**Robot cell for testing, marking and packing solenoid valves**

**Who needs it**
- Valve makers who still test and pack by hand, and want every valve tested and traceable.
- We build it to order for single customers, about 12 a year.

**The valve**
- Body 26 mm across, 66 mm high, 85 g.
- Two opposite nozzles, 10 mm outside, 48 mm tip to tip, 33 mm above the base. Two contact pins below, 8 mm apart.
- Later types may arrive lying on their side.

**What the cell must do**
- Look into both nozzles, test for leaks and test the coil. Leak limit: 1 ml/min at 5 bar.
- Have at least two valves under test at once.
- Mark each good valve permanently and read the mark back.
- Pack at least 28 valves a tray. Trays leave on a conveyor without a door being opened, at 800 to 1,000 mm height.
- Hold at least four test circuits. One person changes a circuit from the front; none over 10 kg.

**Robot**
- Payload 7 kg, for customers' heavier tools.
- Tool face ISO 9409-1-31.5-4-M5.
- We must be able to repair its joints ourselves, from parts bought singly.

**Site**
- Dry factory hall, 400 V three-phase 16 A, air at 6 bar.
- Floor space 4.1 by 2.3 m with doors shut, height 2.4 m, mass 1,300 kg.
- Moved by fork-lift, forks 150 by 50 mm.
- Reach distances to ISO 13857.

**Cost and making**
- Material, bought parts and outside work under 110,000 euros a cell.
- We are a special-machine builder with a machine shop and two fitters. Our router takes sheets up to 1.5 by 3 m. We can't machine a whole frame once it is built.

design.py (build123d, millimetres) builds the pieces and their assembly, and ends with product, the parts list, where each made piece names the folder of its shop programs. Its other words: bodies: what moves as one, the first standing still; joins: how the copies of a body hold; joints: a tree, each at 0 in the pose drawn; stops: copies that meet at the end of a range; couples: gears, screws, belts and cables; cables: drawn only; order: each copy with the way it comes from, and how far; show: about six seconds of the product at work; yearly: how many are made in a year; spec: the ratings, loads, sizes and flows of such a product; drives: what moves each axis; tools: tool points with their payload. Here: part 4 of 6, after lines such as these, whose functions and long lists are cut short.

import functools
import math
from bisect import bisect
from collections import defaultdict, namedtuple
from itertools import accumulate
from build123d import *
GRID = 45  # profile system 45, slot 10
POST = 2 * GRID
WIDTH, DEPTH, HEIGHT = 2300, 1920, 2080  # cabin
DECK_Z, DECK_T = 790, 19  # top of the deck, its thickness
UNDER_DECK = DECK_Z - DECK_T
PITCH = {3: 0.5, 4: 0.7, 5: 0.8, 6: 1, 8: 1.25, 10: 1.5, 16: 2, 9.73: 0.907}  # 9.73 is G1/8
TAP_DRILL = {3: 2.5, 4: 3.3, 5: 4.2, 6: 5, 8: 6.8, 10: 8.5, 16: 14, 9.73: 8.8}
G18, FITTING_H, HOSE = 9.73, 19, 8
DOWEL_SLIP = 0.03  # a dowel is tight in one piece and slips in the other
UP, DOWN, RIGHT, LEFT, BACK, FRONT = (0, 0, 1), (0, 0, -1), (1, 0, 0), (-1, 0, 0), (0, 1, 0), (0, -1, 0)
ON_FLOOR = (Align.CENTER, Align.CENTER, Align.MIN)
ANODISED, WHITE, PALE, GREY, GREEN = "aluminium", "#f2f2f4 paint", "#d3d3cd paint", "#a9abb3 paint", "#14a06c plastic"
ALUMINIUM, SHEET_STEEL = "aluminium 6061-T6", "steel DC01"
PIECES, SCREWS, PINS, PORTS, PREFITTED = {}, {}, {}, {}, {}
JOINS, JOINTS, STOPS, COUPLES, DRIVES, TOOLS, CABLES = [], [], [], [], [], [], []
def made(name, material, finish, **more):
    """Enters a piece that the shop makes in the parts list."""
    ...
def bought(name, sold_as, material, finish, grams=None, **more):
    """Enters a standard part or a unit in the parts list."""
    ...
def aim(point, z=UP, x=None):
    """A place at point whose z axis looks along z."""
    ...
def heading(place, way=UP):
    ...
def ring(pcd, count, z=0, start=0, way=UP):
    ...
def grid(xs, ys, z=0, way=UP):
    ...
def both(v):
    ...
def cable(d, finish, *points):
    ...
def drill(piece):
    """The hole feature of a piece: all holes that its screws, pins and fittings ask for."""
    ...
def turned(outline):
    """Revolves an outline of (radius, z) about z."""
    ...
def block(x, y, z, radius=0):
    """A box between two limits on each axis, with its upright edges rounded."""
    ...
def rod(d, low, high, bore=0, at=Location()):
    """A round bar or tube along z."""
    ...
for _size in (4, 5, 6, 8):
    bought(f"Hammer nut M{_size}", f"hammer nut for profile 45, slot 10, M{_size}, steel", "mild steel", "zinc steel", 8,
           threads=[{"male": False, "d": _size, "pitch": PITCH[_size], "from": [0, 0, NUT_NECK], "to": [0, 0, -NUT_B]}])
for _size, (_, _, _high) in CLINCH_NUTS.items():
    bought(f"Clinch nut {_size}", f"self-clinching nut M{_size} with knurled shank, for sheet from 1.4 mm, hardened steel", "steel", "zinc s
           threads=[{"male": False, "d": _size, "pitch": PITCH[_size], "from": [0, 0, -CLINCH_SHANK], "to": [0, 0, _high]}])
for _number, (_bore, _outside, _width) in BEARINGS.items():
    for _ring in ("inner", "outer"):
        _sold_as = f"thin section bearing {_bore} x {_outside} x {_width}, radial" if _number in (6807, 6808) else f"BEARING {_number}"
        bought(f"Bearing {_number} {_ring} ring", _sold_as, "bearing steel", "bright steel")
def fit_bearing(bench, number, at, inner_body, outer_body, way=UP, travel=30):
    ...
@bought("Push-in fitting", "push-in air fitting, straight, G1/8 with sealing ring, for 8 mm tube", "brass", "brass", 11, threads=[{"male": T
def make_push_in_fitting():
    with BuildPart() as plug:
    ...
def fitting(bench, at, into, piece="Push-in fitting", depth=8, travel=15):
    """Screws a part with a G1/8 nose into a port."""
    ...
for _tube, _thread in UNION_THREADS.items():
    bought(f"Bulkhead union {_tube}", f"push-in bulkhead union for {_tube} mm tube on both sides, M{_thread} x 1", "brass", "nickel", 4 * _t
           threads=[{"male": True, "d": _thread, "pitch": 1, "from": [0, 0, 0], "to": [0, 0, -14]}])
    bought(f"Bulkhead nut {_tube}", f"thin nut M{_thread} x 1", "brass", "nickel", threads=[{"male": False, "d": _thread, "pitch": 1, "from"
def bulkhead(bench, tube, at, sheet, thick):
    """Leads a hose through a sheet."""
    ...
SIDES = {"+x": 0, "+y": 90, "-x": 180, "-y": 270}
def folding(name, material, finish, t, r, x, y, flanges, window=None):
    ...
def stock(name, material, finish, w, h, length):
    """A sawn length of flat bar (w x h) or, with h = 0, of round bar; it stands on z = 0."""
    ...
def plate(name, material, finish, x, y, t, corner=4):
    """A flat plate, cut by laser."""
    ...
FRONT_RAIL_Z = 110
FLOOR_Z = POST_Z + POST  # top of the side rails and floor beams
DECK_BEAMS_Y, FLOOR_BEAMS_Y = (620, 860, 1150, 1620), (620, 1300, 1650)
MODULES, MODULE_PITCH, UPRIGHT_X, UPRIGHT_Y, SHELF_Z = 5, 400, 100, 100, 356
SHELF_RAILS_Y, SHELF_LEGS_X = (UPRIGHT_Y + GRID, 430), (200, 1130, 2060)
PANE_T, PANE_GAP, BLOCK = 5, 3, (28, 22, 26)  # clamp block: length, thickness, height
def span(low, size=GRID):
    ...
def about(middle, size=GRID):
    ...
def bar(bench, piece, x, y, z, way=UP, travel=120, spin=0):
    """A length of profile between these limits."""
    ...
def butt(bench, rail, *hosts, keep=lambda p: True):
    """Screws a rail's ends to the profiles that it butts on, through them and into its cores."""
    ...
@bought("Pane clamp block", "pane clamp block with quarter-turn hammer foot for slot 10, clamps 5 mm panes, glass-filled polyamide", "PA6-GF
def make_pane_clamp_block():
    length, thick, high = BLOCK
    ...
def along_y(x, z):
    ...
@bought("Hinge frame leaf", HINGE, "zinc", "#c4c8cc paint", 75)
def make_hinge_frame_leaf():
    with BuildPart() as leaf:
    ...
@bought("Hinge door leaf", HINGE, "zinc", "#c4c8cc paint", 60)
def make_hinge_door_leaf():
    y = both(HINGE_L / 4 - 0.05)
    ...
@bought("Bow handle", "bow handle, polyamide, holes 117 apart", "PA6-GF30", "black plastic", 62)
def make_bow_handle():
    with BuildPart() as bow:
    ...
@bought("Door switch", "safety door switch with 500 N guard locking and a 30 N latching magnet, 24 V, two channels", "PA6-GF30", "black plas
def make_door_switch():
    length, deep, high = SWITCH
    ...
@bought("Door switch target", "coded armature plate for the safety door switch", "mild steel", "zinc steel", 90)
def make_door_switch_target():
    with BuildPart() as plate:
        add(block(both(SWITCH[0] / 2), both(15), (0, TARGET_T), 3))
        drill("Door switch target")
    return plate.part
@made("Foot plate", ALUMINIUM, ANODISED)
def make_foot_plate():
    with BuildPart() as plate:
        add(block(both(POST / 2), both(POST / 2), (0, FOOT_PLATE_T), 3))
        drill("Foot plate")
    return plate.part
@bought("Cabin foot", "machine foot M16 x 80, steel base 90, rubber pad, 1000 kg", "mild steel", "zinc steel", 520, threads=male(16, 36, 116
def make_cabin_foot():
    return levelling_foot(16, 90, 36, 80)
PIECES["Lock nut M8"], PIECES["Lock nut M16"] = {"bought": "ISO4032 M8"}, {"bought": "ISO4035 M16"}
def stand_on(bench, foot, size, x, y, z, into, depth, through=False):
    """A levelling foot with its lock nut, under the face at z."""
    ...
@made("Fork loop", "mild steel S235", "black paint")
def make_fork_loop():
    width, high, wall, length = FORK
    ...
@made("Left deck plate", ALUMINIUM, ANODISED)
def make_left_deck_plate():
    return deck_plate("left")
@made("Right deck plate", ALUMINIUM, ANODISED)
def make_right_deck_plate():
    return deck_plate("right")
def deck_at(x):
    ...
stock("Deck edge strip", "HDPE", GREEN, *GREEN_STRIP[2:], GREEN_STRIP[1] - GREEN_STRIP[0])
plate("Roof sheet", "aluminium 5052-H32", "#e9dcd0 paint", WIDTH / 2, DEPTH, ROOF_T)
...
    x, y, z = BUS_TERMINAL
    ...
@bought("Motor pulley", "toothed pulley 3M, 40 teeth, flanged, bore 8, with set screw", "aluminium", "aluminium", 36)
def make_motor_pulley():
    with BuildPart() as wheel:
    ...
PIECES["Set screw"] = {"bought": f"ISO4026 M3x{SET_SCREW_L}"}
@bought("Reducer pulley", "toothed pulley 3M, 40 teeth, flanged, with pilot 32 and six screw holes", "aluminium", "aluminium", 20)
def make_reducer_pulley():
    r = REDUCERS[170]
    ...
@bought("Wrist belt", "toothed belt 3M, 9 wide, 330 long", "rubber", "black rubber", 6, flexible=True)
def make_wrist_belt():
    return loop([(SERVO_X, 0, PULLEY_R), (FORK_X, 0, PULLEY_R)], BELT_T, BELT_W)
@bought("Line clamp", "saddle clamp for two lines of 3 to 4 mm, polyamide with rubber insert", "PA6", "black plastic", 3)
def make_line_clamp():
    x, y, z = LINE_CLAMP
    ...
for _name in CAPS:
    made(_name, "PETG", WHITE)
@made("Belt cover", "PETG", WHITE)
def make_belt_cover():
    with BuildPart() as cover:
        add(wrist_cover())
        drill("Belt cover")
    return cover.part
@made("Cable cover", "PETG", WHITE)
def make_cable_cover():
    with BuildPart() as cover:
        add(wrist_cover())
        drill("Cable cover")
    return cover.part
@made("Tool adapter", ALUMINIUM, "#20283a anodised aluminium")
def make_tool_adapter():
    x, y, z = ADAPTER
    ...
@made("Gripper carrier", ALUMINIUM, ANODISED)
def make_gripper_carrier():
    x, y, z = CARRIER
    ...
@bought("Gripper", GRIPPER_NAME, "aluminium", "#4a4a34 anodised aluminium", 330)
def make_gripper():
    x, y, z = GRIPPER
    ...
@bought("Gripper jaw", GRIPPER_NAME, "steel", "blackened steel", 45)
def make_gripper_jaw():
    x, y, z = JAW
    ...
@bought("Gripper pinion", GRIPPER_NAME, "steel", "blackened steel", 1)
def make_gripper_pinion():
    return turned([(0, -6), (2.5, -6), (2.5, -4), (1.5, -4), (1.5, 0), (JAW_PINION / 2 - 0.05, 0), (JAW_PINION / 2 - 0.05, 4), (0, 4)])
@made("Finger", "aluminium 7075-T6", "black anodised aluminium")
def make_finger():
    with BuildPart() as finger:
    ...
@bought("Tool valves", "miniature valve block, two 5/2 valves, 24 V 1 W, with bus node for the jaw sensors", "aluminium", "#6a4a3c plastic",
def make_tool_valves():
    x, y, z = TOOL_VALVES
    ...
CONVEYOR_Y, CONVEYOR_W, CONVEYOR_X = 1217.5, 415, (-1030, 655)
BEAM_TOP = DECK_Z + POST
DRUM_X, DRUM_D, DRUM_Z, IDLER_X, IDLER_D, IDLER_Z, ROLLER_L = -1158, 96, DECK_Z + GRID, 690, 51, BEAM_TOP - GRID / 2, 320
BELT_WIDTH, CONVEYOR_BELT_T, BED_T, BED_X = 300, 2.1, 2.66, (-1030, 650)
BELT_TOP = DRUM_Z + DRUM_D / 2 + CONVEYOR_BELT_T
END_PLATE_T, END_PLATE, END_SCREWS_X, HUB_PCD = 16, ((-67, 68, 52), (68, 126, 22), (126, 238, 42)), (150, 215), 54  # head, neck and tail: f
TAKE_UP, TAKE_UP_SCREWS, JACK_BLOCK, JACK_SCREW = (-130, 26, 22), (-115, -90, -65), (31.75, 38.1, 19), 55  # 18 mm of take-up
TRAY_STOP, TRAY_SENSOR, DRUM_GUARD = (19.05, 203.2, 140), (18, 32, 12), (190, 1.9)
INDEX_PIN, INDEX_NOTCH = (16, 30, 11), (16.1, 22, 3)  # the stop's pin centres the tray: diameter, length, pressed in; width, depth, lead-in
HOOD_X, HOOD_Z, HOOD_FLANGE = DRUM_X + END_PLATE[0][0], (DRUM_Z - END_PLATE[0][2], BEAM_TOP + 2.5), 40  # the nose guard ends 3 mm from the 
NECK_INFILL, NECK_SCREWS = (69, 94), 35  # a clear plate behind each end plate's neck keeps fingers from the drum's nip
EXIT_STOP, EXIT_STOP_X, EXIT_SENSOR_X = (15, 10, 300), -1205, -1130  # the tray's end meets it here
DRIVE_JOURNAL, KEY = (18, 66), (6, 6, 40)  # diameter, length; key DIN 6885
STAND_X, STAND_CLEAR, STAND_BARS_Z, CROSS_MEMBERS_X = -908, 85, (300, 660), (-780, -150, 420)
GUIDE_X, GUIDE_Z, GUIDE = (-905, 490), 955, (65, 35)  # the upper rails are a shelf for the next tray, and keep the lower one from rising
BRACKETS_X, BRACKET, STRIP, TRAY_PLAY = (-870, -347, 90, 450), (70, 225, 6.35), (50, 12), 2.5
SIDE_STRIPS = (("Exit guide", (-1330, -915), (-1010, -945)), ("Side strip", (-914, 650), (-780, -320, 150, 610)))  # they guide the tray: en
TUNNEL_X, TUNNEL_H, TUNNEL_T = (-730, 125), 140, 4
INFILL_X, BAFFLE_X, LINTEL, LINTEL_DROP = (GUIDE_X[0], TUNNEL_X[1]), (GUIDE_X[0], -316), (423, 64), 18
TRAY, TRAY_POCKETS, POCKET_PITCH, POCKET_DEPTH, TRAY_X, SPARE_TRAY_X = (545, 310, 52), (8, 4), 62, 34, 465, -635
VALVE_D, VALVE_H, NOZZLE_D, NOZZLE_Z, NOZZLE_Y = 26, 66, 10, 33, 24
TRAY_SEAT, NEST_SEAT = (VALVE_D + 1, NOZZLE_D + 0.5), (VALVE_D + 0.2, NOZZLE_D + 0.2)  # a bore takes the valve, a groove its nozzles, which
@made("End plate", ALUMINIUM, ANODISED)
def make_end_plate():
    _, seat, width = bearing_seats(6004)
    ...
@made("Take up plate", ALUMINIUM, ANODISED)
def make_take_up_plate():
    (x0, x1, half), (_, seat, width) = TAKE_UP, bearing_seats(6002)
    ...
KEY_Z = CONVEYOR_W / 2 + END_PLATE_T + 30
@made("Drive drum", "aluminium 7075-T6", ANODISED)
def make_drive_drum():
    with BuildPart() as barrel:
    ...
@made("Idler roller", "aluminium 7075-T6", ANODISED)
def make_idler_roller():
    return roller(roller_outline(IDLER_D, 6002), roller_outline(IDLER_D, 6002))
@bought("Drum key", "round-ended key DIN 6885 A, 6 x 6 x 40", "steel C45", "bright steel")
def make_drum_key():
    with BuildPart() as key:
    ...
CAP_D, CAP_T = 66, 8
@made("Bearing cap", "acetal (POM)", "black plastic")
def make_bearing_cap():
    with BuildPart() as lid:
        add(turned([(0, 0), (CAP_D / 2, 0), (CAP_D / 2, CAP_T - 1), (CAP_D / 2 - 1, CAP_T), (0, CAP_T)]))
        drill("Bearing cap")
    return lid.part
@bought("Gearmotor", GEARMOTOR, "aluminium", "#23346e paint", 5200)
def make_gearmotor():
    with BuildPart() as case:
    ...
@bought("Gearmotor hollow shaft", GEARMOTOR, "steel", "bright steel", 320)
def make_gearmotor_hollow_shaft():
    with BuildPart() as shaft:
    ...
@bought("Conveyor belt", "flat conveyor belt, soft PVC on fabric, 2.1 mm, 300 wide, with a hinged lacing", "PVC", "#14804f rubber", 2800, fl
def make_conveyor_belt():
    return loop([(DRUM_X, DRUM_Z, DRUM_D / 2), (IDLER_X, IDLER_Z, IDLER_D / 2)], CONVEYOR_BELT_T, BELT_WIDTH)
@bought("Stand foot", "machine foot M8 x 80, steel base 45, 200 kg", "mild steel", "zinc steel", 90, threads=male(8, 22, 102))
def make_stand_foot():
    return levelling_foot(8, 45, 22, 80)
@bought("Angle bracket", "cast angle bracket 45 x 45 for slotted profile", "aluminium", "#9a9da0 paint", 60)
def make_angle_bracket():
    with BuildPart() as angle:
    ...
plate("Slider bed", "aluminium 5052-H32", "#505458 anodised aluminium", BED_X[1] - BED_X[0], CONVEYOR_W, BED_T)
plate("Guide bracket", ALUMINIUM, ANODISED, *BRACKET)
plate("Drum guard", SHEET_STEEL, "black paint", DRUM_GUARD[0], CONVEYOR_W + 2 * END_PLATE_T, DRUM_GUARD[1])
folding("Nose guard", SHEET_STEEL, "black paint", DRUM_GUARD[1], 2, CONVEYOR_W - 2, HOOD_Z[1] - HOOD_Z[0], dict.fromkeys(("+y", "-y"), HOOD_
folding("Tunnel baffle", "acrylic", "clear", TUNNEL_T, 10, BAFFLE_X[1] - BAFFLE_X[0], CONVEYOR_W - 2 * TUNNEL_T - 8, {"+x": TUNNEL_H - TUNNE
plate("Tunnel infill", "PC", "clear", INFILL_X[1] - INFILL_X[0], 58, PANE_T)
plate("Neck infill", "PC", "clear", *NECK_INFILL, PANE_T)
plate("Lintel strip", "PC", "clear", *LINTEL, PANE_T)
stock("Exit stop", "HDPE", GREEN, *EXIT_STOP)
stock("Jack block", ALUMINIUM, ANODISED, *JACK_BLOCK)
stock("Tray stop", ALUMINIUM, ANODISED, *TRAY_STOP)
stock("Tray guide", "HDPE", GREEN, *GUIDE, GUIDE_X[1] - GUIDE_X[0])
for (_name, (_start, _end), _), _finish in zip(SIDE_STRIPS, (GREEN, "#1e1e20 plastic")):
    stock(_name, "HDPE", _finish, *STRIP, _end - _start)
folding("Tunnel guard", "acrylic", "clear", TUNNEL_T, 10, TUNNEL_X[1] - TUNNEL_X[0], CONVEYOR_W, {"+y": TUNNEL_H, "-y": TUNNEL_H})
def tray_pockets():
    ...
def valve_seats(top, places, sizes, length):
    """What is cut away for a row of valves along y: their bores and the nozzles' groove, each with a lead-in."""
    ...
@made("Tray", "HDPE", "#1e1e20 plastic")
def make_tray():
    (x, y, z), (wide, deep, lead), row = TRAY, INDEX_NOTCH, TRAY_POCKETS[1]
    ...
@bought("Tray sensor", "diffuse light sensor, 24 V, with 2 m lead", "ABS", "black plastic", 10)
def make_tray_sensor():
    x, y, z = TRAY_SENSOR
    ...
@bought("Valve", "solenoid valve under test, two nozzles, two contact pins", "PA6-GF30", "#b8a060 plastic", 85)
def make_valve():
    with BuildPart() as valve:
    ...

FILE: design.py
def conveyor(cell):
    line = cell.aside(Pos(0, CONVEYOR_Y, 0))
    half, middle = CONVEYOR_W / 2, (CONVEYOR_W - GRID) / 2
    between = both(half - GRID)
    beams = {side: bar(line, f"{name} conveyor beam", CONVEYOR_X, about(side * middle), (DECK_Z, BEAM_TOP)) for name, side in (("Front", -1), ("Rear", 1))}
    for x in CROSS_MEMBERS_X:
        butt(line, bar(line, "Conveyor cross member", about(x), between, span(BEAM_TOP - GRID)), *beams.values())
    legs = []
    for side, beam in beams.items():
        legs.append(leg := bar(line, "Stand leg", about(STAND_X), about(side * middle), (STAND_CLEAR, DECK_Z), DOWN, spin=90 + 90 * side))
        butt(line, leg, beam)
        stand_on(line, "Stand foot", 8, STAND_X, side * middle, STAND_CLEAR, leg, 30)
        corner = aim((STAND_X + GRID / 2, side * middle, DECK_Z), DOWN)
        spots = [corner * Pos(26, 0, 0), corner * aim((0, 0, 26), RIGHT, UP)]
        line.slot_nuts(6, spots)
        angle = line.put("Angle bracket", corner, (1, 0, -1), 30)
        for spot in spots:
            line.slot_screws(6, [spot], angle, 6, head="button")
    for z in STAND_BARS_Z:
        butt(line, bar(line, "Conveyor cross member", about(STAND_X), between, span(z), LEFT), *legs)
    line.slot_nuts(5, grid([x for *_, screws_x in SIDE_STRIPS for x in screws_x], both(middle), BEAM_TOP))
    bed = line.put("Slider bed", Pos(sum(BED_X) / 2, 0, BEAM_TOP))
    rollers = {}
    for name, piece, x, z, bearing, side_plate, screws in (
        ("conveyor", "Drive drum", DRUM_X, DRUM_Z, 6004, "End plate", grid(END_SCREWS_X, both(GRID / 2))),
        ("idler", "Idler roller", IDLER_X, IDLER_Z, 6002, "Take up plate", grid(TAKE_UP_SCREWS, [0])),
    ):
        rollers[name] = line.put(piece, along_y(x, z), body=name)
        for side in both(1):
            at = aim((x, side * half, z), (0, side, 0))
            inner, outer = fit_bearing(line, bearing, at, name, "frame", heading(at), 100)
            cheek = line.on_slots(side_plate, at, 6, screws, END_PLATE_T, sunk=6.5, travel=100)
            JOINS.extend([[inner, rollers[name], "press"], [outer, cheek, "press"]])
        line.joint(name, "hinge", name, (x, 0, z), BACK)
    for k, side in enumerate(both(1)):
        neck = aim((CONVEYOR_X[0] - 1 - NECK_INFILL[0] / 2, side * half, DRUM_Z), (0, -side, 0))
        line.on_face("Neck infill", neck, 5, grid(both(NECK_SCREWS / 2), [0]), PANE_T, f"End plate-{k + 1}", head="button", length=12)
    near, far = (aim((DRUM_X, side * (half + END_PLATE_T), DRUM_Z), (0, side, 0)) for side in both(1))
    line.on_face("Bearing cap", near, 4, ring(HUB_PCD, 4, start=45), CAP_T, "End plate-1", sunk=4.5, length=10)
    key = line.put("Drum key", along_y(DRUM_X, DRUM_Z) * aim((DRIVE_JOURNAL[0] / 2 - 3.5, 0, KEY_Z), RIGHT, UP), RIGHT, 15, "conveyor")
    JOINS.append([key, rollers["conveyor"], "press"])
    belt = line.place("Conveyor belt", aim((0, BELT_WIDTH / 2, 0), FRONT))
    line.steps.append({"put": [belt], "in_place": "wound"})  # led round the rollers open, and closed by the pin of its lacing
    hood, t, stop_x = line.aside(), DRUM_GUARD[1], EXIT_STOP_X - EXIT_STOP[0] / 2
    guard = hood.put("Drum guard", aim((HOOD_X + DRUM_GUARD[0] / 2, 0, HOOD_Z[0]), DOWN))
    nose = hood.put_sheet("Nose guard", aim((HOOD_X, 0, sum(HOOD_Z) / 2), RIGHT), travel=20)
    hood.screws(4, grid([HOOD_X + HOOD_FLANGE / 2], (-170, 0, 170), HOOD_Z[0] - t, DOWN), [(guard, t)], nose, head="button", thick=t)
    exit_stop = hood.put("Exit stop", aim((stop_x, -EXIT_STOP[2] / 2, HOOD_Z[1] + EXIT_STOP[1] / 2), BACK), travel=20)
    hood.screws(4, grid([stop_x], both(110), HOOD_Z[1] + EXIT_STOP[1]), [(exit_stop, EXIT_STOP[1])], nose, head="countersunk", thick=t)
    line.fit(hood, "drum hood", LEFT, DRUM_GUARD[0] + 10)
    for k, side in enumerate(both(1)):
        under = grid([DRUM_X + x for x in both(45)], [side * (half + END_PLATE_T / 2)], DRUM_Z - END_PLATE[0][2] - DRUM_GUARD[1], DOWN)
        line.screws(4, under, [(guard, DRUM_GUARD[1])], f"End plate-{k + 1}", head="button")
        tail = aim((IDLER_X + TAKE_UP[0], side * half, IDLER_Z), (0, side, 0))  # a jack screw tightens and tracks the belt
        jack = line.on_slots("Jack block", tail * Pos(-5 - JACK_BLOCK[0] / 2, 0, 0), 6, grid(both(8), [0]), JACK_BLOCK[2])
        line.screws(6, [tail * aim((-JACK_SCREW, 11, 12), LEFT)], [(None, JACK_SCREW - 5 - JACK_BLOCK[0])], jack, length=JACK_SCREW, thick=JACK_BLOCK[0])
    COUPLES.append({"follows": "idler", "drive": "conveyor", "between": [rollers["idler"], rollers["conveyor"]], "belt": belt})
    for piece, (x0, _), screws_x in SIDE_STRIPS:
        for side in both(1):
            strip = line.put(piece, aim((x0, side * (TRAY[1] / 2 + TRAY_PLAY + STRIP[0] / 2), BEAM_TOP + BED_T + STRIP[1] / 2), RIGHT, (0, side, 0)))
            line.screws(5, grid(screws_x, [side * middle], BEAM_TOP + BED_T + STRIP[1]), [(strip, STRIP[1]), (bed, BED_T)], head="countersunk", length=25)
    at = Pos(EXIT_SENSOR_X, middle, BEAM_TOP + BED_T + STRIP[1]) * Rot(0, 0, 90)
    line.on_face("Tray sensor", at, 3, grid([0], both(12.7)), TRAY_SENSOR[2], "Exit guide-2", length=20, thick=STRIP[1])
    PORTS["exit sensor"] = line.on(at).via((TRAY_SENSOR[0] / 2, 0, TRAY_SENSOR[2] / 2), RIGHT)
    wide, high = GUIDE
    brackets = {}
    for side in both(1):
        for x in BRACKETS_X:
            brackets[side, x] = line.on_slots("Guide bracket", aim((x, side * half, DECK_Z + BRACKET[1] / 2), (0, side, 0), (-side, 0, 0)), 6, grid([0], [z - BRACKET[1] / 2 for z in (GRID / 2, 1.5 * GRID)]), BRACKET[2], head="button")
        level = (BEAM_TOP + BED_T + STRIP[1] + GUIDE_Z) / 2
        infill = line.put("Tunnel infill", aim((sum(INFILL_X) / 2, side * half, level), (0, -side, 0)))
        for x in BRACKETS_X[:3]:
            line.screws(5, [aim((x, side * (half - PANE_T), level), (0, -side, 0))], [(infill, PANE_T)], brackets[side, x], head="button", thick=BRACKET[2])
        guide = line.put("Tray guide", aim((GUIDE_X[0], side * (half - wide / 2), GUIDE_Z + high / 2), RIGHT, (0, side, 0)))
        for x in BRACKETS_X:
            line.screws(6, [aim((x, side * (half + BRACKET[2]), GUIDE_Z + high / 2), (0, side, 0))], [(brackets[side, x], BRACKET[2])], guide, head="button", length=25)
    tunnel = line.put("Tunnel guard", aim((sum(TUNNEL_X) / 2, 0, GUIDE_Z + high + TUNNEL_H), DOWN))
    for side in both(1):
        for x in BRACKETS_X[1:3]:
            line.screws(5, [aim((x, side * (half - TUNNEL_T), GUIDE_Z + high + 13), (0, -side, 0))], [(tunnel, TUNNEL_T)], brackets[side, x], head="button", thick=BRACKET[2])
    baffle = line.put("Tunnel baffle", Pos(sum(BAFFLE_X) / 2, 0, GUIDE_Z + high), LEFT, BAFFLE_X[1] - BAFFLE_X[0])
    for k, side in enumerate(both(1)):
        line.screws(5, grid((BAFFLE_X[0] + 20, TUNNEL_X[0] - 30), [side * (half - wide / 2)], GUIDE_Z + high + TUNNEL_T), [(baffle, TUNNEL_T)], f"Tray guide-{k + 1}", head="button")
    motor = line.step([line.place("Gearmotor", far), line.place("Gearmotor hollow shaft", far, "conveyor")], BACK, 90)
    line.screws(4, [far * spot for spot in ring(HUB_PCD, 4, 64, 45)], [(motor[0], 64)], "End plate-2", sunk=30.5, length=40)
    DRIVES.append({"joint": "conveyor", "by": motor, "rated": 12, "peak": 15, "speed": 240, "brake": False})
    spots = grid((170, 560), both(middle), DECK_Z, DOWN)
    line.slot_nuts(8, spots)
    cell.fit(line, "conveyor group", UP, HEIGHT)
    cell.on(Pos(0, CONVEYOR_Y, 0)).slot_screws(8, spots, deck_at(0), DECK_T, travel=2 * POST)
    end = cell.on(Pos(TRAY_X + (TRAY[0] + TRAY_STOP[0]) / 2, CONVEYOR_Y, DECK_Z))
    stop = end.put("Tray stop")
    end.screws(8, grid([0], both(30), -DECK_T, DOWN), [(deck_at(0), DECK_T)], stop, travel=2 * POST)
    end.pins(*INDEX_PIN[:2], [aim((-TRAY_STOP[0] / 2, 0, BELT_TOP - DECK_Z + TRAY[2] / 2), LEFT)], stop, INDEX_PIN[2])
    end.on_face("Tray sensor", Pos(1, 0, TRAY_STOP[2]), 3, grid([0], both(12.7)), TRAY_SENSOR[2], stop)
    PORTS["tray sensor"] = end.via((1 + TRAY_SENSOR[0] / 2, 0, TRAY_STOP[2] + TRAY_SENSOR[2] / 2), RIGHT)
    spare = cell.put("Tray", Pos(SPARE_TRAY_X, CONVEYOR_Y, GUIDE_Z + high + TUNNEL_T), LEFT, 500)
    JOINS.append([spare, baffle, "rests"])
    load = cell.aside(Pos(TRAY_X, CONVEYOR_Y, BELT_TOP), "tray")
    tray = load.put("Tray")
    JOINS.extend([valve, tray, "rests"] for valve in load.put_all("Valve", [Pos(x, y, TRAY[2] - POCKET_DEPTH) for x, y in tray_pockets()[-6:]]))
    out = EXIT_STOP_X + TRAY[0] / 2 - TRAY_X
    cell.reached((0, 0, EXIT_STOP[1]), (-700, 0, 0)).fit(load, "loaded tray", LEFT, -out - 5)  # it is lifted over the exit stop
    STOPS.extend([{"joint": "tray", "at": 0, "between": [tray, stop]}, {"joint": "tray", "at": out, "between": [tray, exit_stop]}])
    cell.joint("tray", "slide", "tray", (TRAY_X, CONVEYOR_Y, BELT_TOP), RIGHT, range=[out, 0], lifts_off=True)


# ================================================================ test modules
MODULE, MODULE_Y, MODULE_T, MODULE_R, PAN_H = (320, 440, 400), 110, 1.9, 2, 22
MODULE_GAP = 2.5  # to the upright on its left, so that the third one passes the front mullion; the hoses run on its right
SHELL_DROP = MODULE_T + MODULE_R + 0.1  # the panels clear the pans' bends
MEASURING_BOARD, BOARD_AT, MANIFOLD, MANIFOLD_AT = (120, 80), (-85, -127.5), (50.8, 38.1, 130), (-40, 40)
MODULE_PORTS, MODULE_PORT_Z = {"signal": -90, "supply": 60, "test": 110}, 90
BOARD_PLUGS, DIFFERENTIAL = (-20, -5, 10, 25, 40), (36, 28, 22)  # along the board: fill, vent and balance valve, gauge and differential sensor
MODULE_SHEET = "aluminium 5052-H32"
_w, _d, _h = MODULE[0] - 2 * MODULE_T, MODULE[1] - 2 * MODULE_T, MODULE[2] - 2 * SHELL_DROP
for _name in ("Module floor", "Module lid"):
    folding(_name, MODULE_SHEET, "#3fbf9f paint", MODULE_T, MODULE_R, *MODULE[:2], dict.fromkeys(SIDES, PAN_H))
for _name in ("Module front", "Module back"):
    folding(_name, MODULE_SHEET, PALE, MODULE_T, 5, _w, _h, {"+x": 40, "-x": 40})
plate("Module side", MODULE_SHEET, PALE, _d - 16, _h, MODULE_T)
stock("Valve block", ALUMINIUM, ANODISED, *MANIFOLD)


def nose(depth):
    return [{"male": True, "d": G18, "pitch": PITCH[G18], "from": [0, 0, 0], "to": [0, 0, -depth]}]


@made("Measuring board", "FR4", "green")
def make_measuring_board():
    with BuildPart() as board:
        add(block(both(MEASURING_BOARD[0] / 2), both(MEASURING_BOARD[1] / 2), (0, BOARD_T), 3))
        drill("Measuring board")
    return board.part


@bought("Seat valve", "screw-in 2/2 seat valve with solenoid, G1/8 with sealing ring, 24 V 4 W, leak-tight", "brass", "black plastic", 110, threads=nose(7))
def make_seat_valve():
    with BuildPart() as valve:
        add(turned([(0, -18.4), (3.8, -18.4), (3.8, -16), (2.5, -16), (2.5, -7), (G18 / 2, -7), (G18 / 2, 0), (9, 0), (9, 8), (0, 8)]))  # its poppet stands 0.6 off the block's seat
        add(block(both(14), both(11), (8, 40), 3))
        add(block(both(6), both(6), (40, 52), 1))
    return valve.part


@bought("Pressure sensor", "pressure sensor G1/8 with sealing ring, -1 to 10 bar, 0.5 to 4.5 V, with M12 plug", "stainless steel", "stainless steel", 60, threads=nose(6))
def make_pressure_sensor():
    return turned([(0, -6), (G18 / 2, -6), (G18 / 2, 0), (10, 0), (10, 40), (6, 42), (6, 54), (0, 54)])


@bought("Differential sensor", "differential pressure sensor for leak tests, 2 kPa both ways at 10 bar line pressure, 0.5 to 4.5 V, flanged, with O-rings", "stainless steel", "stainless steel", 120)
def make_differential_sensor():
    x, y, z = DIFFERENTIAL
    with BuildPart() as cell:
        add(block(both(x / 2), both(y / 2), (0, z), 3))
        add(rod(12, z, z + 10))
        drill("Differential sensor")
    return cell.part


@bought("Reference volume", "reference volume 100 ml, stainless, G1/8 with sealing ring", "stainless steel", "stainless steel", 260, threads=nose(6))
def make_reference_volume():
    return turned([(2, -6), (G18 / 2, -6), (G18 / 2, 0), (9, 0), (9, 6), (22, 12), (22, 100), (0, 104), (0, 101), (20, 98), (20, 14), (2, 8)])


def module_x(k):
    return UPRIGHT_X + GRID + MODULE_GAP + MODULE[0] / 2 + k * MODULE_PITCH


def module(cell, k):
    """One exchangeable test circuit. Valve and reference are filled together; then the balance valve parts them, and the differential sensor compares them."""
    (w, d, h), t = MODULE, MODULE_T
    box = cell.aside(Pos(module_x(k), MODULE_Y + d / 2, SHELF_Z))
    floor = box.put_sheet("Module floor")
    # these two heads drop into the slot of the rear shelf rail, so that the module must be lifted to come out
    box.screws(4, grid(both(w / 2 - 40), [SHELF_RAILS_Y[1] + GRID / 2 - MODULE_Y - d / 2], 0, DOWN), [], floor, head="button", thick=t)
    fit_board(box, "Measuring board", Pos(*BOARD_AT, t), grid(both(MEASURING_BOARD[0] / 2 - 5), both(MEASURING_BOARD[1] / 2 - 5)), floor, t)
    (high, wide, length), (x, y) = MANIFOLD, MANIFOLD_AT
    top = t + high
    manifold = box.put("Valve block", aim((x, y, t + high / 2), RIGHT, UP))
    box.screws(5, [aim((x + 15, y - 12, 0), DOWN), aim((x + length - 15, y + 12, 0), DOWN)], [(floor, t)], manifold, head="button", length=10)
    fill, vent, balance, supply_z, test_z = x + 35, x + 70, x + 105, top - 12, t + 24
    for u in (fill, vent, balance):
        box.hole(manifold, "blind", Pos(u, y, top), 4, top - test_z)
        box.hole(manifold, "flat", Pos(u, y, top), TAP_DRILL[G18], 19)
        fitting(box, Pos(u, y, top), manifold, piece="Seat valve", depth=9, travel=30)
    for at, bore, reach in ((aim((x, y, supply_z), LEFT), 5, fill - x), (aim((x + length, y, test_z), RIGHT), 8, x + length - fill + 4)):  # supply and test galleries
        box.hole(manifold, "blind", at, bore, reach)
        fitting(box, at, manifold)
    box.hole(manifold, "blind", aim((vent, y + wide / 2, supply_z), BACK), 4, wide / 2)  # exhaust
    gauge, between = (fill + vent) / 2, aim((balance, y + wide / 2, (supply_z + test_z) / 2), BACK)
    for u, z, piece in ((gauge, test_z, "Pressure sensor"), (balance, supply_z, "Reference volume")):  # the reference lies behind the balance valve's seat
        box.hole(manifold, "blind", at := aim((u, y - wide / 2, z), FRONT), 4, wide / 2)
        fitting(box, at, manifold, piece=piece)
    for z in (supply_z, test_z):
        box.hole(manifold, "blind", aim((balance, y + wide / 2, z), BACK), 3, wide / 2)
    box.on_face("Differential sensor", between, 4, grid(both(DIFFERENTIAL[0] / 2 - 5), [0]), DIFFERENTIAL[2], manifold, travel=20)
    ends = {-1: box.put("Module front", aim((0, t - d / 2, h / 2), BACK), travel=50), 1: (back := box.put_sheet("Module back", aim((0, d / 2 - t, h / 2), FRONT), travel=50))}
    sides = {side: box.put_sheet("Module side", aim((side * (w / 2 - 2 * t), 0, h / 2), (-side, 0, 0)), travel=h + 10) for side in both(1)}
    socket(box, "Signal socket", aim((MODULE_PORTS["signal"], d / 2 - t, MODULE_PORT_Z), BACK), back, t)
    for port in ("supply", "test"):
        bulkhead(box, HOSE, aim((MODULE_PORTS[port], d / 2 - t, MODULE_PORT_Z), BACK), back, t)
    lid = box.put("Module lid", aim((0, 0, h), DOWN), travel=40)
    for pan, z in ((floor, 13), (lid, h - 13)):
        for side in both(1):
            for end, panel in ends.items():
                box.screws(3, [aim((side * w / 2, end * (d / 2 - 28), z), (side, 0, 0))], [(pan, t), (panel, t)], sides[side], head="button", thick=t)
    cell.reached((0, -600, 0)).fit(box, f"module {k + 1}", UP, 4)
    JOINS.extend([floor, f"Shelf rail-{n}", "rests"] for n in (1, 2))
    plug = BOARD_AT[1] + MEASURING_BOARD[1] / 2 - 8
    cable(HOSE, "blue plastic", *[box.via((MODULE_PORTS["supply"], d / 2 - deep, MODULE_PORT_Z), FRONT) for deep in (8, 28)], box.via((-90, 90, 55), FRONT), box.via((x - FITTING_H + 8, y, supply_z), RIGHT))
    cable(HOSE, "clear", box.via((x + length + FITTING_H - 8, y, test_z), RIGHT), box.via((w / 2 - 25, y + 30, 32), BACK), box.via((MODULE_PORTS["test"], d / 2 - 8, MODULE_PORT_Z), BACK))
    cable(5, "grey rubber", box.via((MODULE_PORTS["signal"], d / 2 - 16, MODULE_PORT_Z), FRONT), box.via((BOARD_AT[0] - 40, plug, 20), DOWN))
    leads = [[box.via((u, y, top + 53), UP)] for u in (fill, vent, balance)] + [[box.via((gauge, y - wide / 2 - 54, test_z), FRONT), box.via((gauge - 25, -62, 55), (-1, -0.4, 0.2))]]
    leads.append([box.on(between).via((0, 0, DIFFERENTIAL[2] + 10), UP), box.via((balance - 20, y + 50, 135), (-0.5, -1, 0.4))])
    for lead, u in zip(leads, BOARD_PLUGS):
        cable(3, "black rubber", *lead, box.via((BOARD_AT[0] + u, plug, 20), DOWN))


# ================================================================ test stations
STATIONS_X, STATION_Y = (960, 1270, 1520), 400
TABLE, TABLE_POST, TABLE_POSTS = (200, 250, 12.7), (25.4, 110), (80, 105)
NEST, NEST_FOOT_T, NEST_BORE, NEST_SLOT, NEST_SCREWS, NEST_PINS = (84, 44, 94), 22, 23, (10, 36), (32, 10), (32, -10)
CYLINDER, CYLINDER_HOLES, CYLINDER_ROD, STROKE = (47, 69), 32.5, (12, 7), 25  # ISO 21287, bore 32: width, length; rod: diameter, stand-out
SEAL_HEAD, SEAL_RING, CYLINDER_PLATE = (25.4, 25.4, 32), (14, 5, 5, 2), (63.5, 12.7, 120)  # ring: outside, bore, length, stand-out
CROSS_HOLE = 4.5  # from a sealing head's port into its bore
THIN_NUTS, NUT_GAP = {8: (13, 4)}, 1.5  # one nut locks the stud in the rod, the other the head on the stud; the gap is for setting it
STUD, STUD_IN_ROD, HEAD_Z = 30, 12.5, 2 * THIN_NUTS[8][1] + NUT_GAP  # a head stands so far off the rod's end
SQUEEZE = 1  # of the ring on the nozzle at full stroke, a fifth of its length; set at the stud's lock nuts
CONTACT_HEAD = (20, round(TABLE[2] + NEST[2] - POCKET_DEPTH - STROKE - CYLINDER_ROD[1] - HEAD_Z, 1))  # its probes meet the pins 2 mm before full stroke, and are drawn pressed in
FLOW_SENSOR, FLOW_SENSOR_AT = (70, 30, 44), (1700, 540)  # behind the last station
CYLINDER_NAME = "short-stroke air cylinder with non-rotating rod, bore 32, stroke 25, with throttle elbows and two position switches, 480 N at 6 bar"
plate("Station table", ALUMINIUM, ANODISED, *TABLE)
stock("Table post", "stainless steel 303", "stainless steel", TABLE_POST[0], 0, TABLE_POST[1])
stock("Cylinder plate", ALUMINIUM, "black anodised aluminium", *CYLINDER_PLATE)
stock("Sealing head", "stainless steel 303", "stainless steel", *SEAL_HEAD)
ELBOWS, SWITCH_LEADS = [], []  # where the cylinders' hoses and leads end

PIECES["Stud"], PIECES["Thin nut M8"] = {"bought": f"ROD M8x{STUD}"}, {"bought": "ISO4035 M8"}


def make_stud():
    return rod(8, -STUD, 0)


@made("Nest", "acetal (POM)", "#e8e4d8 plastic")
def make_nest():
    x, y, z = NEST
    with BuildPart() as nest:
        add(block(both(x / 2), both(y / 2), (0, NEST_FOOT_T), 5))
        add(block(both(y / 2), both(y / 2), (NEST_FOOT_T, z), 5))
        add([rod(NEST_BORE, 0, z), valve_seats(z, [(0, 0)], NEST_SEAT, y + 10)], mode=Mode.SUBTRACT)
        add(block(both(NEST_SLOT[0] / 2), (0, y), (0, NEST_SLOT[1])), mode=Mode.SUBTRACT)  # the contact head's lead rides in it
        drill("Nest")
    return nest.part


@bought("Cylinder", CYLINDER_NAME, "aluminium", "#8d9094 anodised aluminium", 310)
def make_cylinder():
    width, length = CYLINDER
    with BuildPart() as barrel:  # its front face on z = 0
        add(block(both(width / 2), both(width / 2), (-length, 0), 6))
        add(rod(CYLINDER_ROD[0] + 0.1, -length + 6, 0), mode=Mode.SUBTRACT)
        for z in (-10, 10 - length):
            add(rod(12, width / 2 - 1, width / 2 + 16, at=aim((0, 0, z), RIGHT)))
        with Locations(*[(x, side * width / 2, -length / 2) for x in both(7) for side in both(1)]):  # switch grooves
            Box(4, 7, length, mode=Mode.SUBTRACT)
        drill("Cylinder")
    return barrel.part


@bought("Cylinder rod", CYLINDER_NAME, "stainless steel", "stainless steel", 52)
def make_cylinder_rod():
    with BuildPart() as piston_rod:
        add(rod(CYLINDER_ROD[0], 6 - CYLINDER[1], CYLINDER_ROD[1]))
        drill("Cylinder rod")
    return piston_rod.part


@bought("Nozzle seal", "flat sealing bush 14 x 5 x 5, NBR", "rubber NBR", "black rubber", 1)
def make_nozzle_seal():
    return rod(SEAL_RING[0] - 0.04, 0, SEAL_RING[2], SEAL_RING[1])


@bought("Silencer", "sintered exhaust silencer G1/8", "bronze", "brass", 9, threads=nose(6))
def make_silencer():
    return turned([(3, -6), (G18 / 2, -6), (G18 / 2, 0), (6.5, 0), (6.5, 4), (5.5, 4), (4, 18), (0, 18), (0, 16), (2.5, 16), (3, 4)])


@bought("Flow sensor", "mass flow sensor for air, 2 to 200 l/min, G1/8, 24 V, analogue output", "aluminium", "#26242a paint", 190)
def make_flow_sensor():
    x, y, z = FLOW_SENSOR
    with BuildPart() as sensor:
        add(block(both(x / 2), both(y / 2), (0, z)))
        add(block(both(x / 2 - 10), both(y / 2 + 14), (0, 4), 4))
        add(rod(6, -x, x, at=aim((0, 0, z / 2), RIGHT)), mode=Mode.SUBTRACT)
        drill("Flow sensor")
    return sensor.part


@bought("Contact head", "contact head with two gold-plated Kelvin spring probes 18 long, insulated from its M8 thread", "acetal (POM)", "#d8b040 plastic", 18)
def make_contact_head():
    d, high = CONTACT_HEAD
    with BuildPart() as head:
        add(rod(d, 0, high - 3))
        with GridLocations(8, 0, 2, 1):
            Cylinder(1.2, high, align=ON_FLOOR)
        drill("Contact head")
    return head.part


def slide(bench, name, at, holder, thick, sunk):
    """A cylinder behind holder, with a stud and two lock nuts in its rod. Gives the bench on the outer nut."""
    cylinder = bench.on(at)
    cylinder.hole(holder, "clear", Pos(0, 0, thick), 22, thick)
    unit = cylinder.step([cylinder.place("Cylinder"), cylinder.place("Cylinder rod", body=name)], DOWN, 30)
    cylinder.screws(6, [Pos(k * CYLINDER_HOLES / 2, k * CYLINDER_HOLES / 2, thick) for k in both(1)], [(holder, thick)], unit[0], sunk=sunk)
    tip = cylinder.on(Pos(0, 0, CYLINDER_ROD[1]), name)
    tip.hole(unit[1], "tap", Location(), 8, 14)
    tip.put("Stud", Pos(0, 0, STUD - STUD_IN_ROD), travel=30)
    for z in (0, HEAD_Z - THIN_NUTS[8][1]):
        tip.put("Thin nut M8", Pos(0, 0, z), travel=25)
    ELBOWS.extend(cylinder.via((CYLINDER[0] / 2 + 16, 0, z), LEFT) for z in (-10, 10 - CYLINDER[1]))
    SWITCH_LEADS.append(cylinder.via((7, CYLINDER[0] / 2 - 1.5, 2 - CYLINDER[1]), UP))
    cylinder.joint(name, "slide", name, range=[0, STROKE])
    DRIVES.append({"joint": name, "by": unit, "rated": 480, "peak": 480, "speed": 100, "brake": False})
    return tip.on(Pos(0, 0, HEAD_Z))


def nest(bench, z, into, thick):
    """An exchangeable nest on two pins."""
    pins = [Pos(k * NEST_PINS[0], k * NEST_PINS[1], z) for k in both(1)]
    bench.pins(6, 16, pins, into, 8)
    seat = bench.on_face("Nest", Pos(0, 0, z), 5, [Pos(k * NEST_SCREWS[0], k * NEST_SCREWS[1], 0) for k in both(1)], NEST_FOOT_T, into, travel=30, thick=thick)
    for pin in pins:
        bench.hole(seat, "ream", pin * Rot(180, 0, 0), 6 + DOWEL_SLIP, 9)
    JOINS.append([bench.put("Valve", Pos(0, 0, z + NEST[2] - POCKET_DEPTH), travel=40), seat, "rests"])


def station(cell, k, x):
    """A nest between two sealing heads, over a contact head."""
    bench = cell.aside(Pos(x, STATION_Y, DECK_Z))
    low, top = TABLE_POST[1], TABLE_POST[1] + TABLE[2]
    spots = grid(both(TABLE_POSTS[0]), both(TABLE_POSTS[1]))
    table = bench.put("Station table", Pos(0, 0, low))
    posts = bench.put_all("Table post", spots, DOWN, 20)
    for post, spot in zip(posts, spots):
        bench.screws(8, [spot * Pos(0, 0, top)], [(table, TABLE[2])], post, length=25)
    tip = slide(bench, f"contacts {k}", Pos(0, 0, low), table, TABLE[2], 6.5)
    tip.hole(tip.put("Contact head", travel=20), "tap", Rot(180, 0, 0), 8, 10)
    PORTS[f"contacts {k}"] = tip.via((0, CONTACT_HEAD[0] / 2, 4.5), FRONT)
    nozzle = top + NEST[2] - POCKET_DEPTH + NOZZLE_Z
    face = NOZZLE_Y - SQUEEZE + STROKE + SEAL_RING[3] + SEAL_HEAD[2] + HEAD_Z + CYLINDER_ROD[1]
    for side, name in ((-1, f"front seal {k}"), (1, f"rear seal {k}")):
        y = side * (face - CYLINDER_PLATE[1] / 2)
        holder = bench.put("Cylinder plate", Pos(0, y, top) * Rot(0, 0, 90 + 90 * side), travel=20)
        bench.screws(6, grid(both(20), [y], low, DOWN), [(table, TABLE[2])], holder)
        tip = slide(bench, name, aim((0, side * face, nozzle), (0, -side, 0), (-side, 0, 0)), holder, CYLINDER_PLATE[1], 6.5)
        tip = tip.on(Rot(0, 0, 90 * side * (-1 if k == len(STATIONS_X) else 1)))  # its port faces its hose
        head, length = tip.put("Sealing head", travel=15), SEAL_HEAD[2]
        tip.hole(head, "tap", Rot(180, 0, 0), 8, 10)
        tip.hole(head, "flat", Pos(0, 0, length), SEAL_RING[0], SEAL_RING[2] - SEAL_RING[3])
        port = aim((0, -SEAL_HEAD[1] / 2, length - 10), FRONT)
        tip.hole(head, "blind", Pos(0, 0, length), SEAL_RING[1], 14)  # the air's way: in from the seal, and across to the port
        tip.hole(head, "blind", port, CROSS_HOLE, SEAL_HEAD[1] / 2)
        JOINS.append([tip.put("Nozzle seal", Pos(0, 0, length + SEAL_RING[3] - SEAL_RING[2]), travel=10), head, "glue"])
        fitting(tip, port, head)
        PORTS[name], PORTS[f"{name} mouth"] = tip.on(port).via((0, 0, FITTING_H - 8), DOWN), tip.via((0, 0, length + 1), UP)
    nest(bench, top, table, TABLE[2])
    cell.fit(bench, f"station {k}", UP, 300)
    for post, spot in zip(posts, spots):
        cell.on(Pos(x, STATION_Y, DECK_Z)).screws(8, [spot * aim((0, 0, -DECK_T), DOWN)], [(deck_at(x), DECK_T)], post, length=30, travel=2 * POST)


def flow_meter(cell):
    """All air that passes the valve in the last station leaves through the flow sensor."""
    (x, y, z), group = FLOW_SENSOR, cell.aside(Pos(*FLOW_SENSOR_AT, DECK_Z) * Rot(0, 0, 90))
    sensor, inlet = group.put("Flow sensor"), aim((-x / 2, 0, z / 2), LEFT)
    fitting(group, inlet, sensor)
    fitting(group, aim((x / 2, 0, z / 2), RIGHT), sensor, "Silencer")
    cell.fit(group, "flow meter")
    cell.on(group.at).screws(4, grid([0], both(y / 2 + 8), 4), [(sensor, 4)], deck_at(FLOW_SENSOR_AT[0]), thick=DECK_T)
    PORTS["flow sensor"] = group.on(inlet).via((0, 0, FITTING_H - 8), DOWN)


# ================================================================ air, vision and marker
RESERVOIR, RESERVOIR_AT, RESERVOIR_OUTLET, RESERVOIR_COLUMNS = (140, 540), (545, 185, 1120), 42, 200  # columns: each side of its middle
RESERVOIR_KNUCKLE, DUMP_X = 22, -100  # the dump valve stands on its back
VESSEL, VESSEL_AT, VESSEL_PORTS = (250, 810), (530, 1585), {70: 14, 120: 19}  # ports: height and hose
REGULATOR, REGULATORS_AT = (52, 56, 215), ((405, 330), (465, 330), (525, 330), (280, 700))  # three for pressure, one for vacuum
DISTRIBUTOR, OUTLETS, DISTRIBUTOR_AT, INLET_AT = (260, 30, 30), {-80: HOSE, -40: HOSE, 0: HOSE, 40: HOSE, 80: 4}, (640, 860), (1700, DEPTH - GRID / 2)
BIN, BIN_AT, TERMINAL_AT, TERMINAL = (200, 130, 120), (610, 185), (660, 345, 975), (130, 110, 62)  # this bin holds change parts
REJECT_BIN_AT = (1400, 1000)
CAMERA_AT, CAMERA_Z, DISPLAY_Z, PIN_CHECK_AT, PIN_CHECK_Z = (2010, 780), 1470, 1545, (1360, 1300), (1400, 1345)
MARKER_COLUMN, MARKER_BEAM_Z, MARKER_Y, MARKER_TRAVEL = (2165, 170), 1380, 410, ((-240, 0), (-25, 135))
MARKER_NEST = (1835, 525)  # beside the X axis, so that the tool can come down on it
HOME_SWITCH, CODE_READER = (26, 12, 5.5), (40, 50, 24)
NEEDLE_LOOP, SENSOR_LOOPS = (60, 260), {"y home": (130, 90), "code reader": (110, 230)}  # the moving leads: beside the slide, and below it
X_AXIS, Y_AXIS, SLIDE_X = (1760, 2150, 90, 70), (-120, 185, 70, 50), 2050  # from, to, width, height
MARKER_BOXES, CASE_FLANGE, GUARD = ((220, 300, 130), (220, 300, 250)), 4, (340, 330, 40)
FIELDBUS_BOX, FIELDBUS_Y, GLANDS, GLAND_H = (44, 300, 270), 1150, (-90, -45, 75, 120), 14
BAY_FLOOR, BAY_FLOOR_AT, PUMP_AT, CONTROLLER_AT = (1100, 1100, 6.35), (645, 1135), (340, 1475), (900, 1475)


@bought("Reservoir", "air reservoir 7.5 litres, polished stainless, 16 bar, with two lugs, three push-in ports 8 mm and one G1/8", "stainless steel", "polished stainless steel", 3900)
def make_reservoir():
    r, half = RESERVOIR[0] / 2, RESERVOIR[1] / 2
    with BuildPart() as tank:  # z from the columns' faces
        with BuildSketch() as side:
            Rectangle(2 * half, r, align=(Align.CENTER, Align.MIN))
            fillet(side.vertices().group_by(Axis.Y)[-1], RESERVOIR_KNUCKLE)
            with Locations(*[(x, r - 1.5) for x in both(half - RESERVOIR_KNUCKLE - 8)]):  # the welds of its ends
                Circle(2.5)
        revolve(axis=Axis.X)
        add(rod(20, r - 5, r + 10, at=aim((DUMP_X, 0, 0), DOWN)))
        for x in both(RESERVOIR_COLUMNS):
            add(block(about(x, 44), (-r - 75, -r + 6), (0, 4), 4))
        add(rod(24, -half - 14, half + 14, at=aim((0, 0, 0), RIGHT)))
        add(rod(14, half - 25, half + 4, at=aim((0, RESERVOIR_OUTLET, 0), RIGHT)))
        with BuildSketch() as inside:
            Rectangle(2 * half - 4, r - 2, align=(Align.CENTER, Align.MIN))
            fillet(inside.vertices().group_by(Axis.Y)[-1], RESERVOIR_KNUCKLE - 2)
        revolve(axis=Axis.X, mode=Mode.SUBTRACT)
        add(rod(HOSE, 0, r + 10, at=aim((DUMP_X, 0, 0), DOWN)), mode=Mode.SUBTRACT)
        add(rod(HOSE, -half - 14, half + 14, at=aim((0, 0, 0), RIGHT)), mode=Mode.SUBTRACT)
        add(rod(HOSE, half - 30, half + 4, at=aim((0, RESERVOIR_OUTLET, 0), RIGHT)), mode=Mode.SUBTRACT)
        drill("Reservoir")
    return tank.part


@bought("Dump valve", "2/2 solenoid valve, open without current, with silencer, G1/8 with sealing ring, 24 V 3 W", "brass", "black plastic", 130, threads=nose(6))
def make_dump_valve():
    with BuildPart() as valve:
        add(turned([(0, -6), (G18 / 2, -6), (G18 / 2, 0), (10, 0), (10, 20), (0, 20)]))
        add(rod(11, 0, 26, at=aim((0, 0, 10), FRONT)))  # silencer
        add(block(both(14), both(11), (20, 50), 3))
    return valve.part


@bought("Vacuum vessel", "vacuum buffer vessel 35 litres, upright, painted steel, with foot ring", "mild steel", "#cfd0bc paint", 14000)
def make_vacuum_vessel():
    r, high = VESSEL[0] / 2, VESSEL[1]
    with BuildPart() as tank:
        with BuildSketch(Plane.XZ) as side:
            Polygon((0, 0), (r + 28, 0), (r + 28, 6), (r, 6), (r, high), (0, high), align=None)
            fillet(side.vertices().sort_by_distance((r, high, 0))[0], 45)
        revolve(axis=Axis.Z)
        add(rod(2 * r - 6, 40, high - 30), mode=Mode.SUBTRACT)
        for z, hose in VESSEL_PORTS.items():
            add(rod(34, 0, 30, at=aim((0, r - 5, z), BACK)))
            add(rod(hose, -10, 30, at=aim((0, r - 5, z), BACK)), mode=Mode.SUBTRACT)
        drill("Vacuum vessel")
    return tank.part


@bought("Bin", "open storage bin 200 x 130 x 120, polypropylene", "PP", "#153f8c plastic", 210)
def make_bin():
    x, y, z = BIN
    with BuildPart() as tub:
        add(block(both(x / 2), both(y / 2), (0, z), 10))
        add(block(both(x / 2 - 3), both(y / 2 - 3), (3, z), 7), mode=Mode.SUBTRACT)
    return tub.part


@bought("Valve terminal", "valve terminal, ten 5/2 valves, inputs and outputs, 24 V, fieldbus", "aluminium", "#8d9592 plastic", 1300)
def make_valve_terminal():
    x, y, z = TERMINAL
    with BuildPart() as terminal:
        add(block(both(y / 2), both(x / 2), (0, 20), 3))
        with Locations((0, 0, 20)), GridLocations(0, 12.5, 1, 10):
            Box(y - 36, 11.5, z - 20, align=ON_FLOOR)
        drill("Valve terminal")
    return terminal.part


@bought("Regulator", "proportional regulator for pressure or vacuum with flow sensor, 24 V, on a foot", "aluminium", "#26242a paint", 850)
def make_regulator():
    x, y, z = REGULATOR
    with BuildPart() as regulator:
        add(block(both(x / 2), both(y / 2 + 18), (0, 4), 4))
        add(block(both(x / 2 - 8), both(y / 2 - 8), (4, 60), 4))
        add(block(both(x / 2), both(y / 2), (60, z - 50), 5))
        add(rod(x - 8, z - 50, z))
        add(rod(40, y / 2, y / 2 + 14, at=aim((0, 0, 120), FRONT)))  # gauge
        drill("Regulator")
    return regulator.part


@bought("Air distributor", "air distributor bar, push-in inlet 12 mm, four outlets 8 mm and one 4 mm", "aluminium", "#2f62b0 anodised aluminium", 420)
def make_air_distributor():
    x, y, z = DISTRIBUTOR
    with BuildPart() as rail:
        add(block(both(x / 2), both(y / 2), (0, z), 2))
        add([rod(tube, 0, y / 2, at=aim((u, 0, z / 2), BACK)) for u, tube in OUTLETS.items()], mode=Mode.SUBTRACT)
        add(rod(12, -x / 2, max(OUTLETS) + 6, at=aim((0, 0, z / 2), RIGHT)), mode=Mode.SUBTRACT)
        drill("Air distributor")
    return rail.part


@bought("Mains inlet", "surface appliance inlet CEE 16 A, 400 V, five poles, IP44", "PA6", "#b82a24 plastic", 260)
def make_mains_inlet():
    with BuildPart() as inlet:
        add(block(both(52), both(20), (0, 4), 4))
        add(block(both(36), (-22, 50), (4, 70), 6))
        add(rod(58, 70, 130, 52, at=Pos(0, 14, 0)))
        drill("Mains inlet")
    return inlet.part


CAMERA = "vision camera with lens and dome light, 24 V, Ethernet"  # it looks into the nozzles of a valve that the arm holds under it


@bought("Camera", CAMERA, "aluminium", "#c99a1c paint", 380)
def make_camera():
    with BuildPart() as camera:
        add(block(both(62), both(20), (0, 6), 3))
        add(block(both(14), both(14), (6, 34)))
        add(block(both(58), both(22), (34, 86), 6))
        drill("Camera")
    return camera.part


@bought("Camera light", CAMERA, "aluminium", "black plastic", 600)
def make_camera_light():
    return aim((-58, 0, 60), LEFT) * turned([(0, 0), (20, 0), (20, 12), (50, 16), (50, 150), (40, 185), (34, 185), (34, 40), (0, 40)])


@bought("Fork sensor", "laser fork sensor for contact pins, 24 V, M8 plug", "zinc", "black plastic", 90)
def make_fork_sensor():
    with BuildPart() as fork:
        add(block(both(9), both(32), (0, 55), 2))
        add(block(both(10), both(20), (12, 60)), mode=Mode.SUBTRACT)
        drill("Fork sensor")
    return fork.part


X_AXIS_NAME, Y_AXIS_NAME = (f"linear axis with ball screw, guide and stepper motor 48 V, stroke {high - low}, 150 N" for low, high in MARKER_TRAVEL)


def linear_axis(piece, sizes, motor, motor_at_end):
    x0, x1, width, high = sizes
    with BuildPart() as axis:
        add(block((x0, x1), both(width / 2), (0, high - 20)))
        add(block((x0, x1), both(width / 2 - 16), (high - 20, high)))
        end = x1 if motor_at_end else x0
        seat = aim((end, 0, motor / 2 + 1), RIGHT if motor_at_end else LEFT)
        add(seat * block(both(motor / 2), both(motor / 2), (0, 62), 9))
        add(seat * block(both(motor / 2 - 14), both(motor / 2 - 14), (62, 70), 4))
        drill(piece)
    return axis.part


def carriage(piece, sizes):
    *_, width, high = sizes
    with BuildPart() as table:
        add(block(both(45), both(width / 2), (high - 14, high + 14), 3))
        add(block(both(50), both(width / 2 - 15.95), (0, high + 0.05)), mode=Mode.SUBTRACT)
        drill(piece)
    return table.part


@bought("Marker X axis", X_AXIS_NAME, "aluminium", "#70747a anodised aluminium", 3400)
def make_marker_x_axis():
    return linear_axis("Marker X axis", (X_AXIS[0] - SLIDE_X, X_AXIS[1] - SLIDE_X, *X_AXIS[2:]), 56, True)


@bought("Marker X carriage", X_AXIS_NAME, "aluminium", ANODISED, 420)
def make_marker_x_carriage():
    return carriage("Marker X carriage", X_AXIS)


@bought("Marker Y axis", Y_AXIS_NAME, "aluminium", "#2a2c30 paint", 2900)
def make_marker_y_axis():
    return linear_axis("Marker Y axis", Y_AXIS, 86, False)


@bought("Marker Y carriage", Y_AXIS_NAME, "aluminium", ANODISED, 330)
def make_marker_y_carriage():
    return carriage("Marker Y carriage", Y_AXIS)


@bought("Needle head", "needle marking head with carbide stylus, solenoid 48 V", "steel", "grey steel", 480)
def make_needle_head():
    with BuildPart() as head:
        add(block(both(32), both(22), (0, 8), 4))
        add(turned([(0, 8), (19, 8), (19, 70), (8, 84), (8, 100), (2, 100), (2, 112), (0, 116)]))
        drill("Needle head")
    return head.part


@bought("Home switch", "flat inductive switch, 3 mm range on steel, 24 V, with lead", "PA6", "black plastic", 8)
def make_home_switch():
    x, y, z = HOME_SWITCH
    with BuildPart() as switch:
        add(block(both(x / 2), both(y / 2), (0, z), 1))
        drill("Home switch")
    return switch.part


def home_switch(bench, name, sizes, end, side, axis):
    """On the axis's ledge, where the carriage's edge covers it at the end of its travel."""
    *_, width, high = sizes
    at = Pos(end + side * (40 + HOME_SWITCH[0] / 2), side * (width / 2 - 8), high - 20)
    switch = bench.put("Home switch", at, (0, side, 0), 20)
    bench.screws(3, [at * Pos(side * 6, 0, HOME_SWITCH[2])], [(switch, HOME_SWITCH[2])], axis, sunk=2.5, head="button")
    PORTS[name] = bench.on(at).via((0, side * HOME_SWITCH[1] / 2, HOME_SWITCH[2] / 2), (0, -side, 0))


@bought("Code reader", "miniature reader for needle-marked codes, with lens and light, 80 mm reading distance, 24 V", "aluminium", "#c99a1c paint", 90)
def make_code_reader():
    x, y, z = CODE_READER
    with BuildPart() as reader:  # it looks along y
        add(block(both(x / 2), (-8, y - 8), (0, z), 3))
        add(rod(18, y - 8, y - 4, at=along_y(0, z / 2)))
        drill("Code reader")
    return reader.part


def instrument(piece, x, y, z):
    """A cased unit with a flange at each end."""
    with BuildPart() as case:
        add(block(both(x / 2), both(y / 2), (0, z), 8))
        add(block(both(x / 2 - 8), both(y / 2 + 18), (0, CASE_FLANGE), 3))
        with Locations((-x / 2, 0, z / 2)), GridLocations(0, 22, 1, int(y / 36)):  # vents
            Box(3, 5, 0.6 * z, mode=Mode.SUBTRACT)
        drill(piece)
    return case.part


@bought("Marker controller", "marking controller with two stepper drivers, home inputs, needle driver and safe torque off, 230 V 250 W, in a stacking case", "mild steel", "#9fa0ac paint", 4200)
def make_marker_controller():
    return instrument("Marker controller", *MARKER_BOXES[0])

@bought("Coil supply", "programmable coil supply with three isolated channels, each 0 to 36 V 2 A with its own four-wire meter, 230 V", "mild steel", "#9fa0ac paint", 7800)
def make_coil_supply():
    return instrument("Coil supply", MARKER_BOXES[1][0], MARKER_BOXES[1][1] - 40, MARKER_BOXES[1][2])


@bought("Arm controller", "robot controller with six servo amplifiers, safe torque off, safe zones and safe slow speed; drives 230 V 2 kVA, logic and brakes 24 V", "mild steel", "#202226 paint", 16000)
def make_arm_controller():
    return instrument("Arm controller", 430, 340, 174)


@bought("Fieldbus box", "terminal box with safe and plain fieldbus inputs, lamp outputs and Ethernet switch, 24 V", "ABS", "#c6c6c6 plastic", 2100)
def make_fieldbus_box():
    x, y, z = FIELDBUS_BOX
    with BuildPart() as box:
        add(instrument("Fieldbus box", x, y, z))
        add(rod(36, 0, 14, at=aim((-x / 2, 0, z - 28), LEFT)))  # the lid's latch
        add([rod(16, z, z + GLAND_H, at=Pos(0, -v, 0)) for v in GLANDS])
    return box.part


@bought("Vacuum pump", "dry rotary vane vacuum pump 8 m3/h, 400 V 370 W, on rubber mounts", "cast iron", "#17181a paint", 17500)
def make_vacuum_pump():
    with BuildPart() as pump:
        add(block(both(200), both(120), (0, 6), 10))
        with GridLocations(260, 130, 2, 2):
            Cylinder(20, 40, align=ON_FLOOR)
        add(block(both(160), both(90), (38, 70), 10))
        shaft = aim((0, 0, 160), RIGHT)
        add(rod(190, -190, -20, at=shaft))
        add(rod(160, -20, 190, at=shaft))
        add(block((40, 140), both(50), (220, 280), 6))  # terminal box
        add(rod(80, 240, 340, at=Pos(-110, 0, 0)))  # inlet filter
        drill("Vacuum pump")
    return pump.part


@bought("Air service unit", "air service unit G1/4: lockable valve, filter regulator, fine filter, dump valve 24 V, pressure switch", "zinc", "#2b2622 plastic", 2300)
def make_air_service_unit():
    with BuildPart() as unit:  # hangs from z = 0
        add(block(both(170), both(18), (0, 4), 4))
        add(block(both(140), (10, 14), (0, 130)))
        with Locations((0, -16, 85)), GridLocations(66, 0, 4, 1):
            Box(66, 52, 56, align=ON_FLOOR)
        for x in (-33, 33):
            add(Pos(x, -16, 0) * turned([(0, 141), (22, 141), (22, 215), (12, 232), (0, 232)]))  # bowls
        add(rod(36, 40, 85, at=Pos(-33, -16, 0)))  # regulator knob
        add(rod(42, 40, 62, at=aim((-33, 0, 113), FRONT)))  # gauge
        add(rod(12, 130, 155, 7, at=aim((0, -16, 113), LEFT)))  # nipple for the shop's air
        drill("Air service unit")
    return unit.part


@bought("Camera display", "touch display 5 inch for the camera, 24 V, on a bracket", "ABS", "#2a3044 plastic", 520)
def make_camera_display():
    with BuildPart() as display:
        add(block(both(75), both(18), (0, 5), 3))
        add(block(both(12), both(8), (5, 32)))
        add(block(both(57), both(14), (30, 150), 4))
        add(block(both(45), (12.5, 15), (42, 138)), mode=Mode.SUBTRACT)
        drill("Camera display")
    return display.part


plate("Bay floor", "mild steel S235", "#3a3c40 paint", *BAY_FLOOR)
BAY_PANEL, BAY_PANEL_AT = (900, 570, 1.9), (600, 440)  # it closes the bay behind the pump
plate("Bay panel", SHEET_STEEL, "#26282a paint", *BAY_PANEL)
plate("Marker shelf", ALUMINIUM, ANODISED, 230, 350, 6.35)
plate("Nest plate", ALUMINIUM, ANODISED, 130, POST, 12.7)
folding("Marker guard", SHEET_STEEL, GREY, 1.9, 2, GUARD[0], GUARD[1], {"-y": GUARD[2]})


def bay(cell):
    """Pump, arm controller and air service unit under the deck."""
    x, y = BAY_FLOOR_AT
    floor = cell.on_slots("Bay floor", Pos(x, y, FLOOR_Z), 6, grid(both(BAY_FLOOR[0] / 2 - 20), [v - y for v in FLOOR_BEAMS_Y]), BAY_FLOOR[2], head="button")
    top = FLOOR_Z + BAY_FLOOR[2]
    cell.on_face("Vacuum pump", Pos(*PUMP_AT, top), 6, grid(both(180), both(108)), 6, floor, thick=BAY_FLOOR[2])
    cell.on_face("Arm controller", Pos(*CONTROLLER_AT, top), 6, grid(both(170), both(180)), CASE_FLANGE, floor, thick=BAY_FLOOR[2])
    cell.on_slots("Air service unit", aim((1.5 * GRID, 1600, UNDER_DECK - POST), DOWN, FRONT), 6, grid(both(157), [0]), 4, travel=30)


def close_bay(cell):
    (x, z), slots = BAY_PANEL_AT, (FRONT_RAIL_Z + 1.5 * GRID, UNDER_DECK - 1.5 * GRID)
    cell.on_slots("Bay panel", aim((x, DEPTH, z), BACK), 6, grid(both(BAY_PANEL[0] / 2 - 30), [z - slot for slot in slots]), BAY_PANEL[2], head="button")


def under_deck(cell):
    cell.on_slots("Air distributor", aim((*DISTRIBUTOR_AT, UNDER_DECK - POST), DOWN), 5, grid(both(DISTRIBUTOR[0] / 2 - 12), [0]), DISTRIBUTOR[2], sunk=6)
    cell.on_slots("Mains inlet", aim((*INLET_AT, UNDER_DECK - POST), DOWN), 5, grid(both(45), [0]), 4)
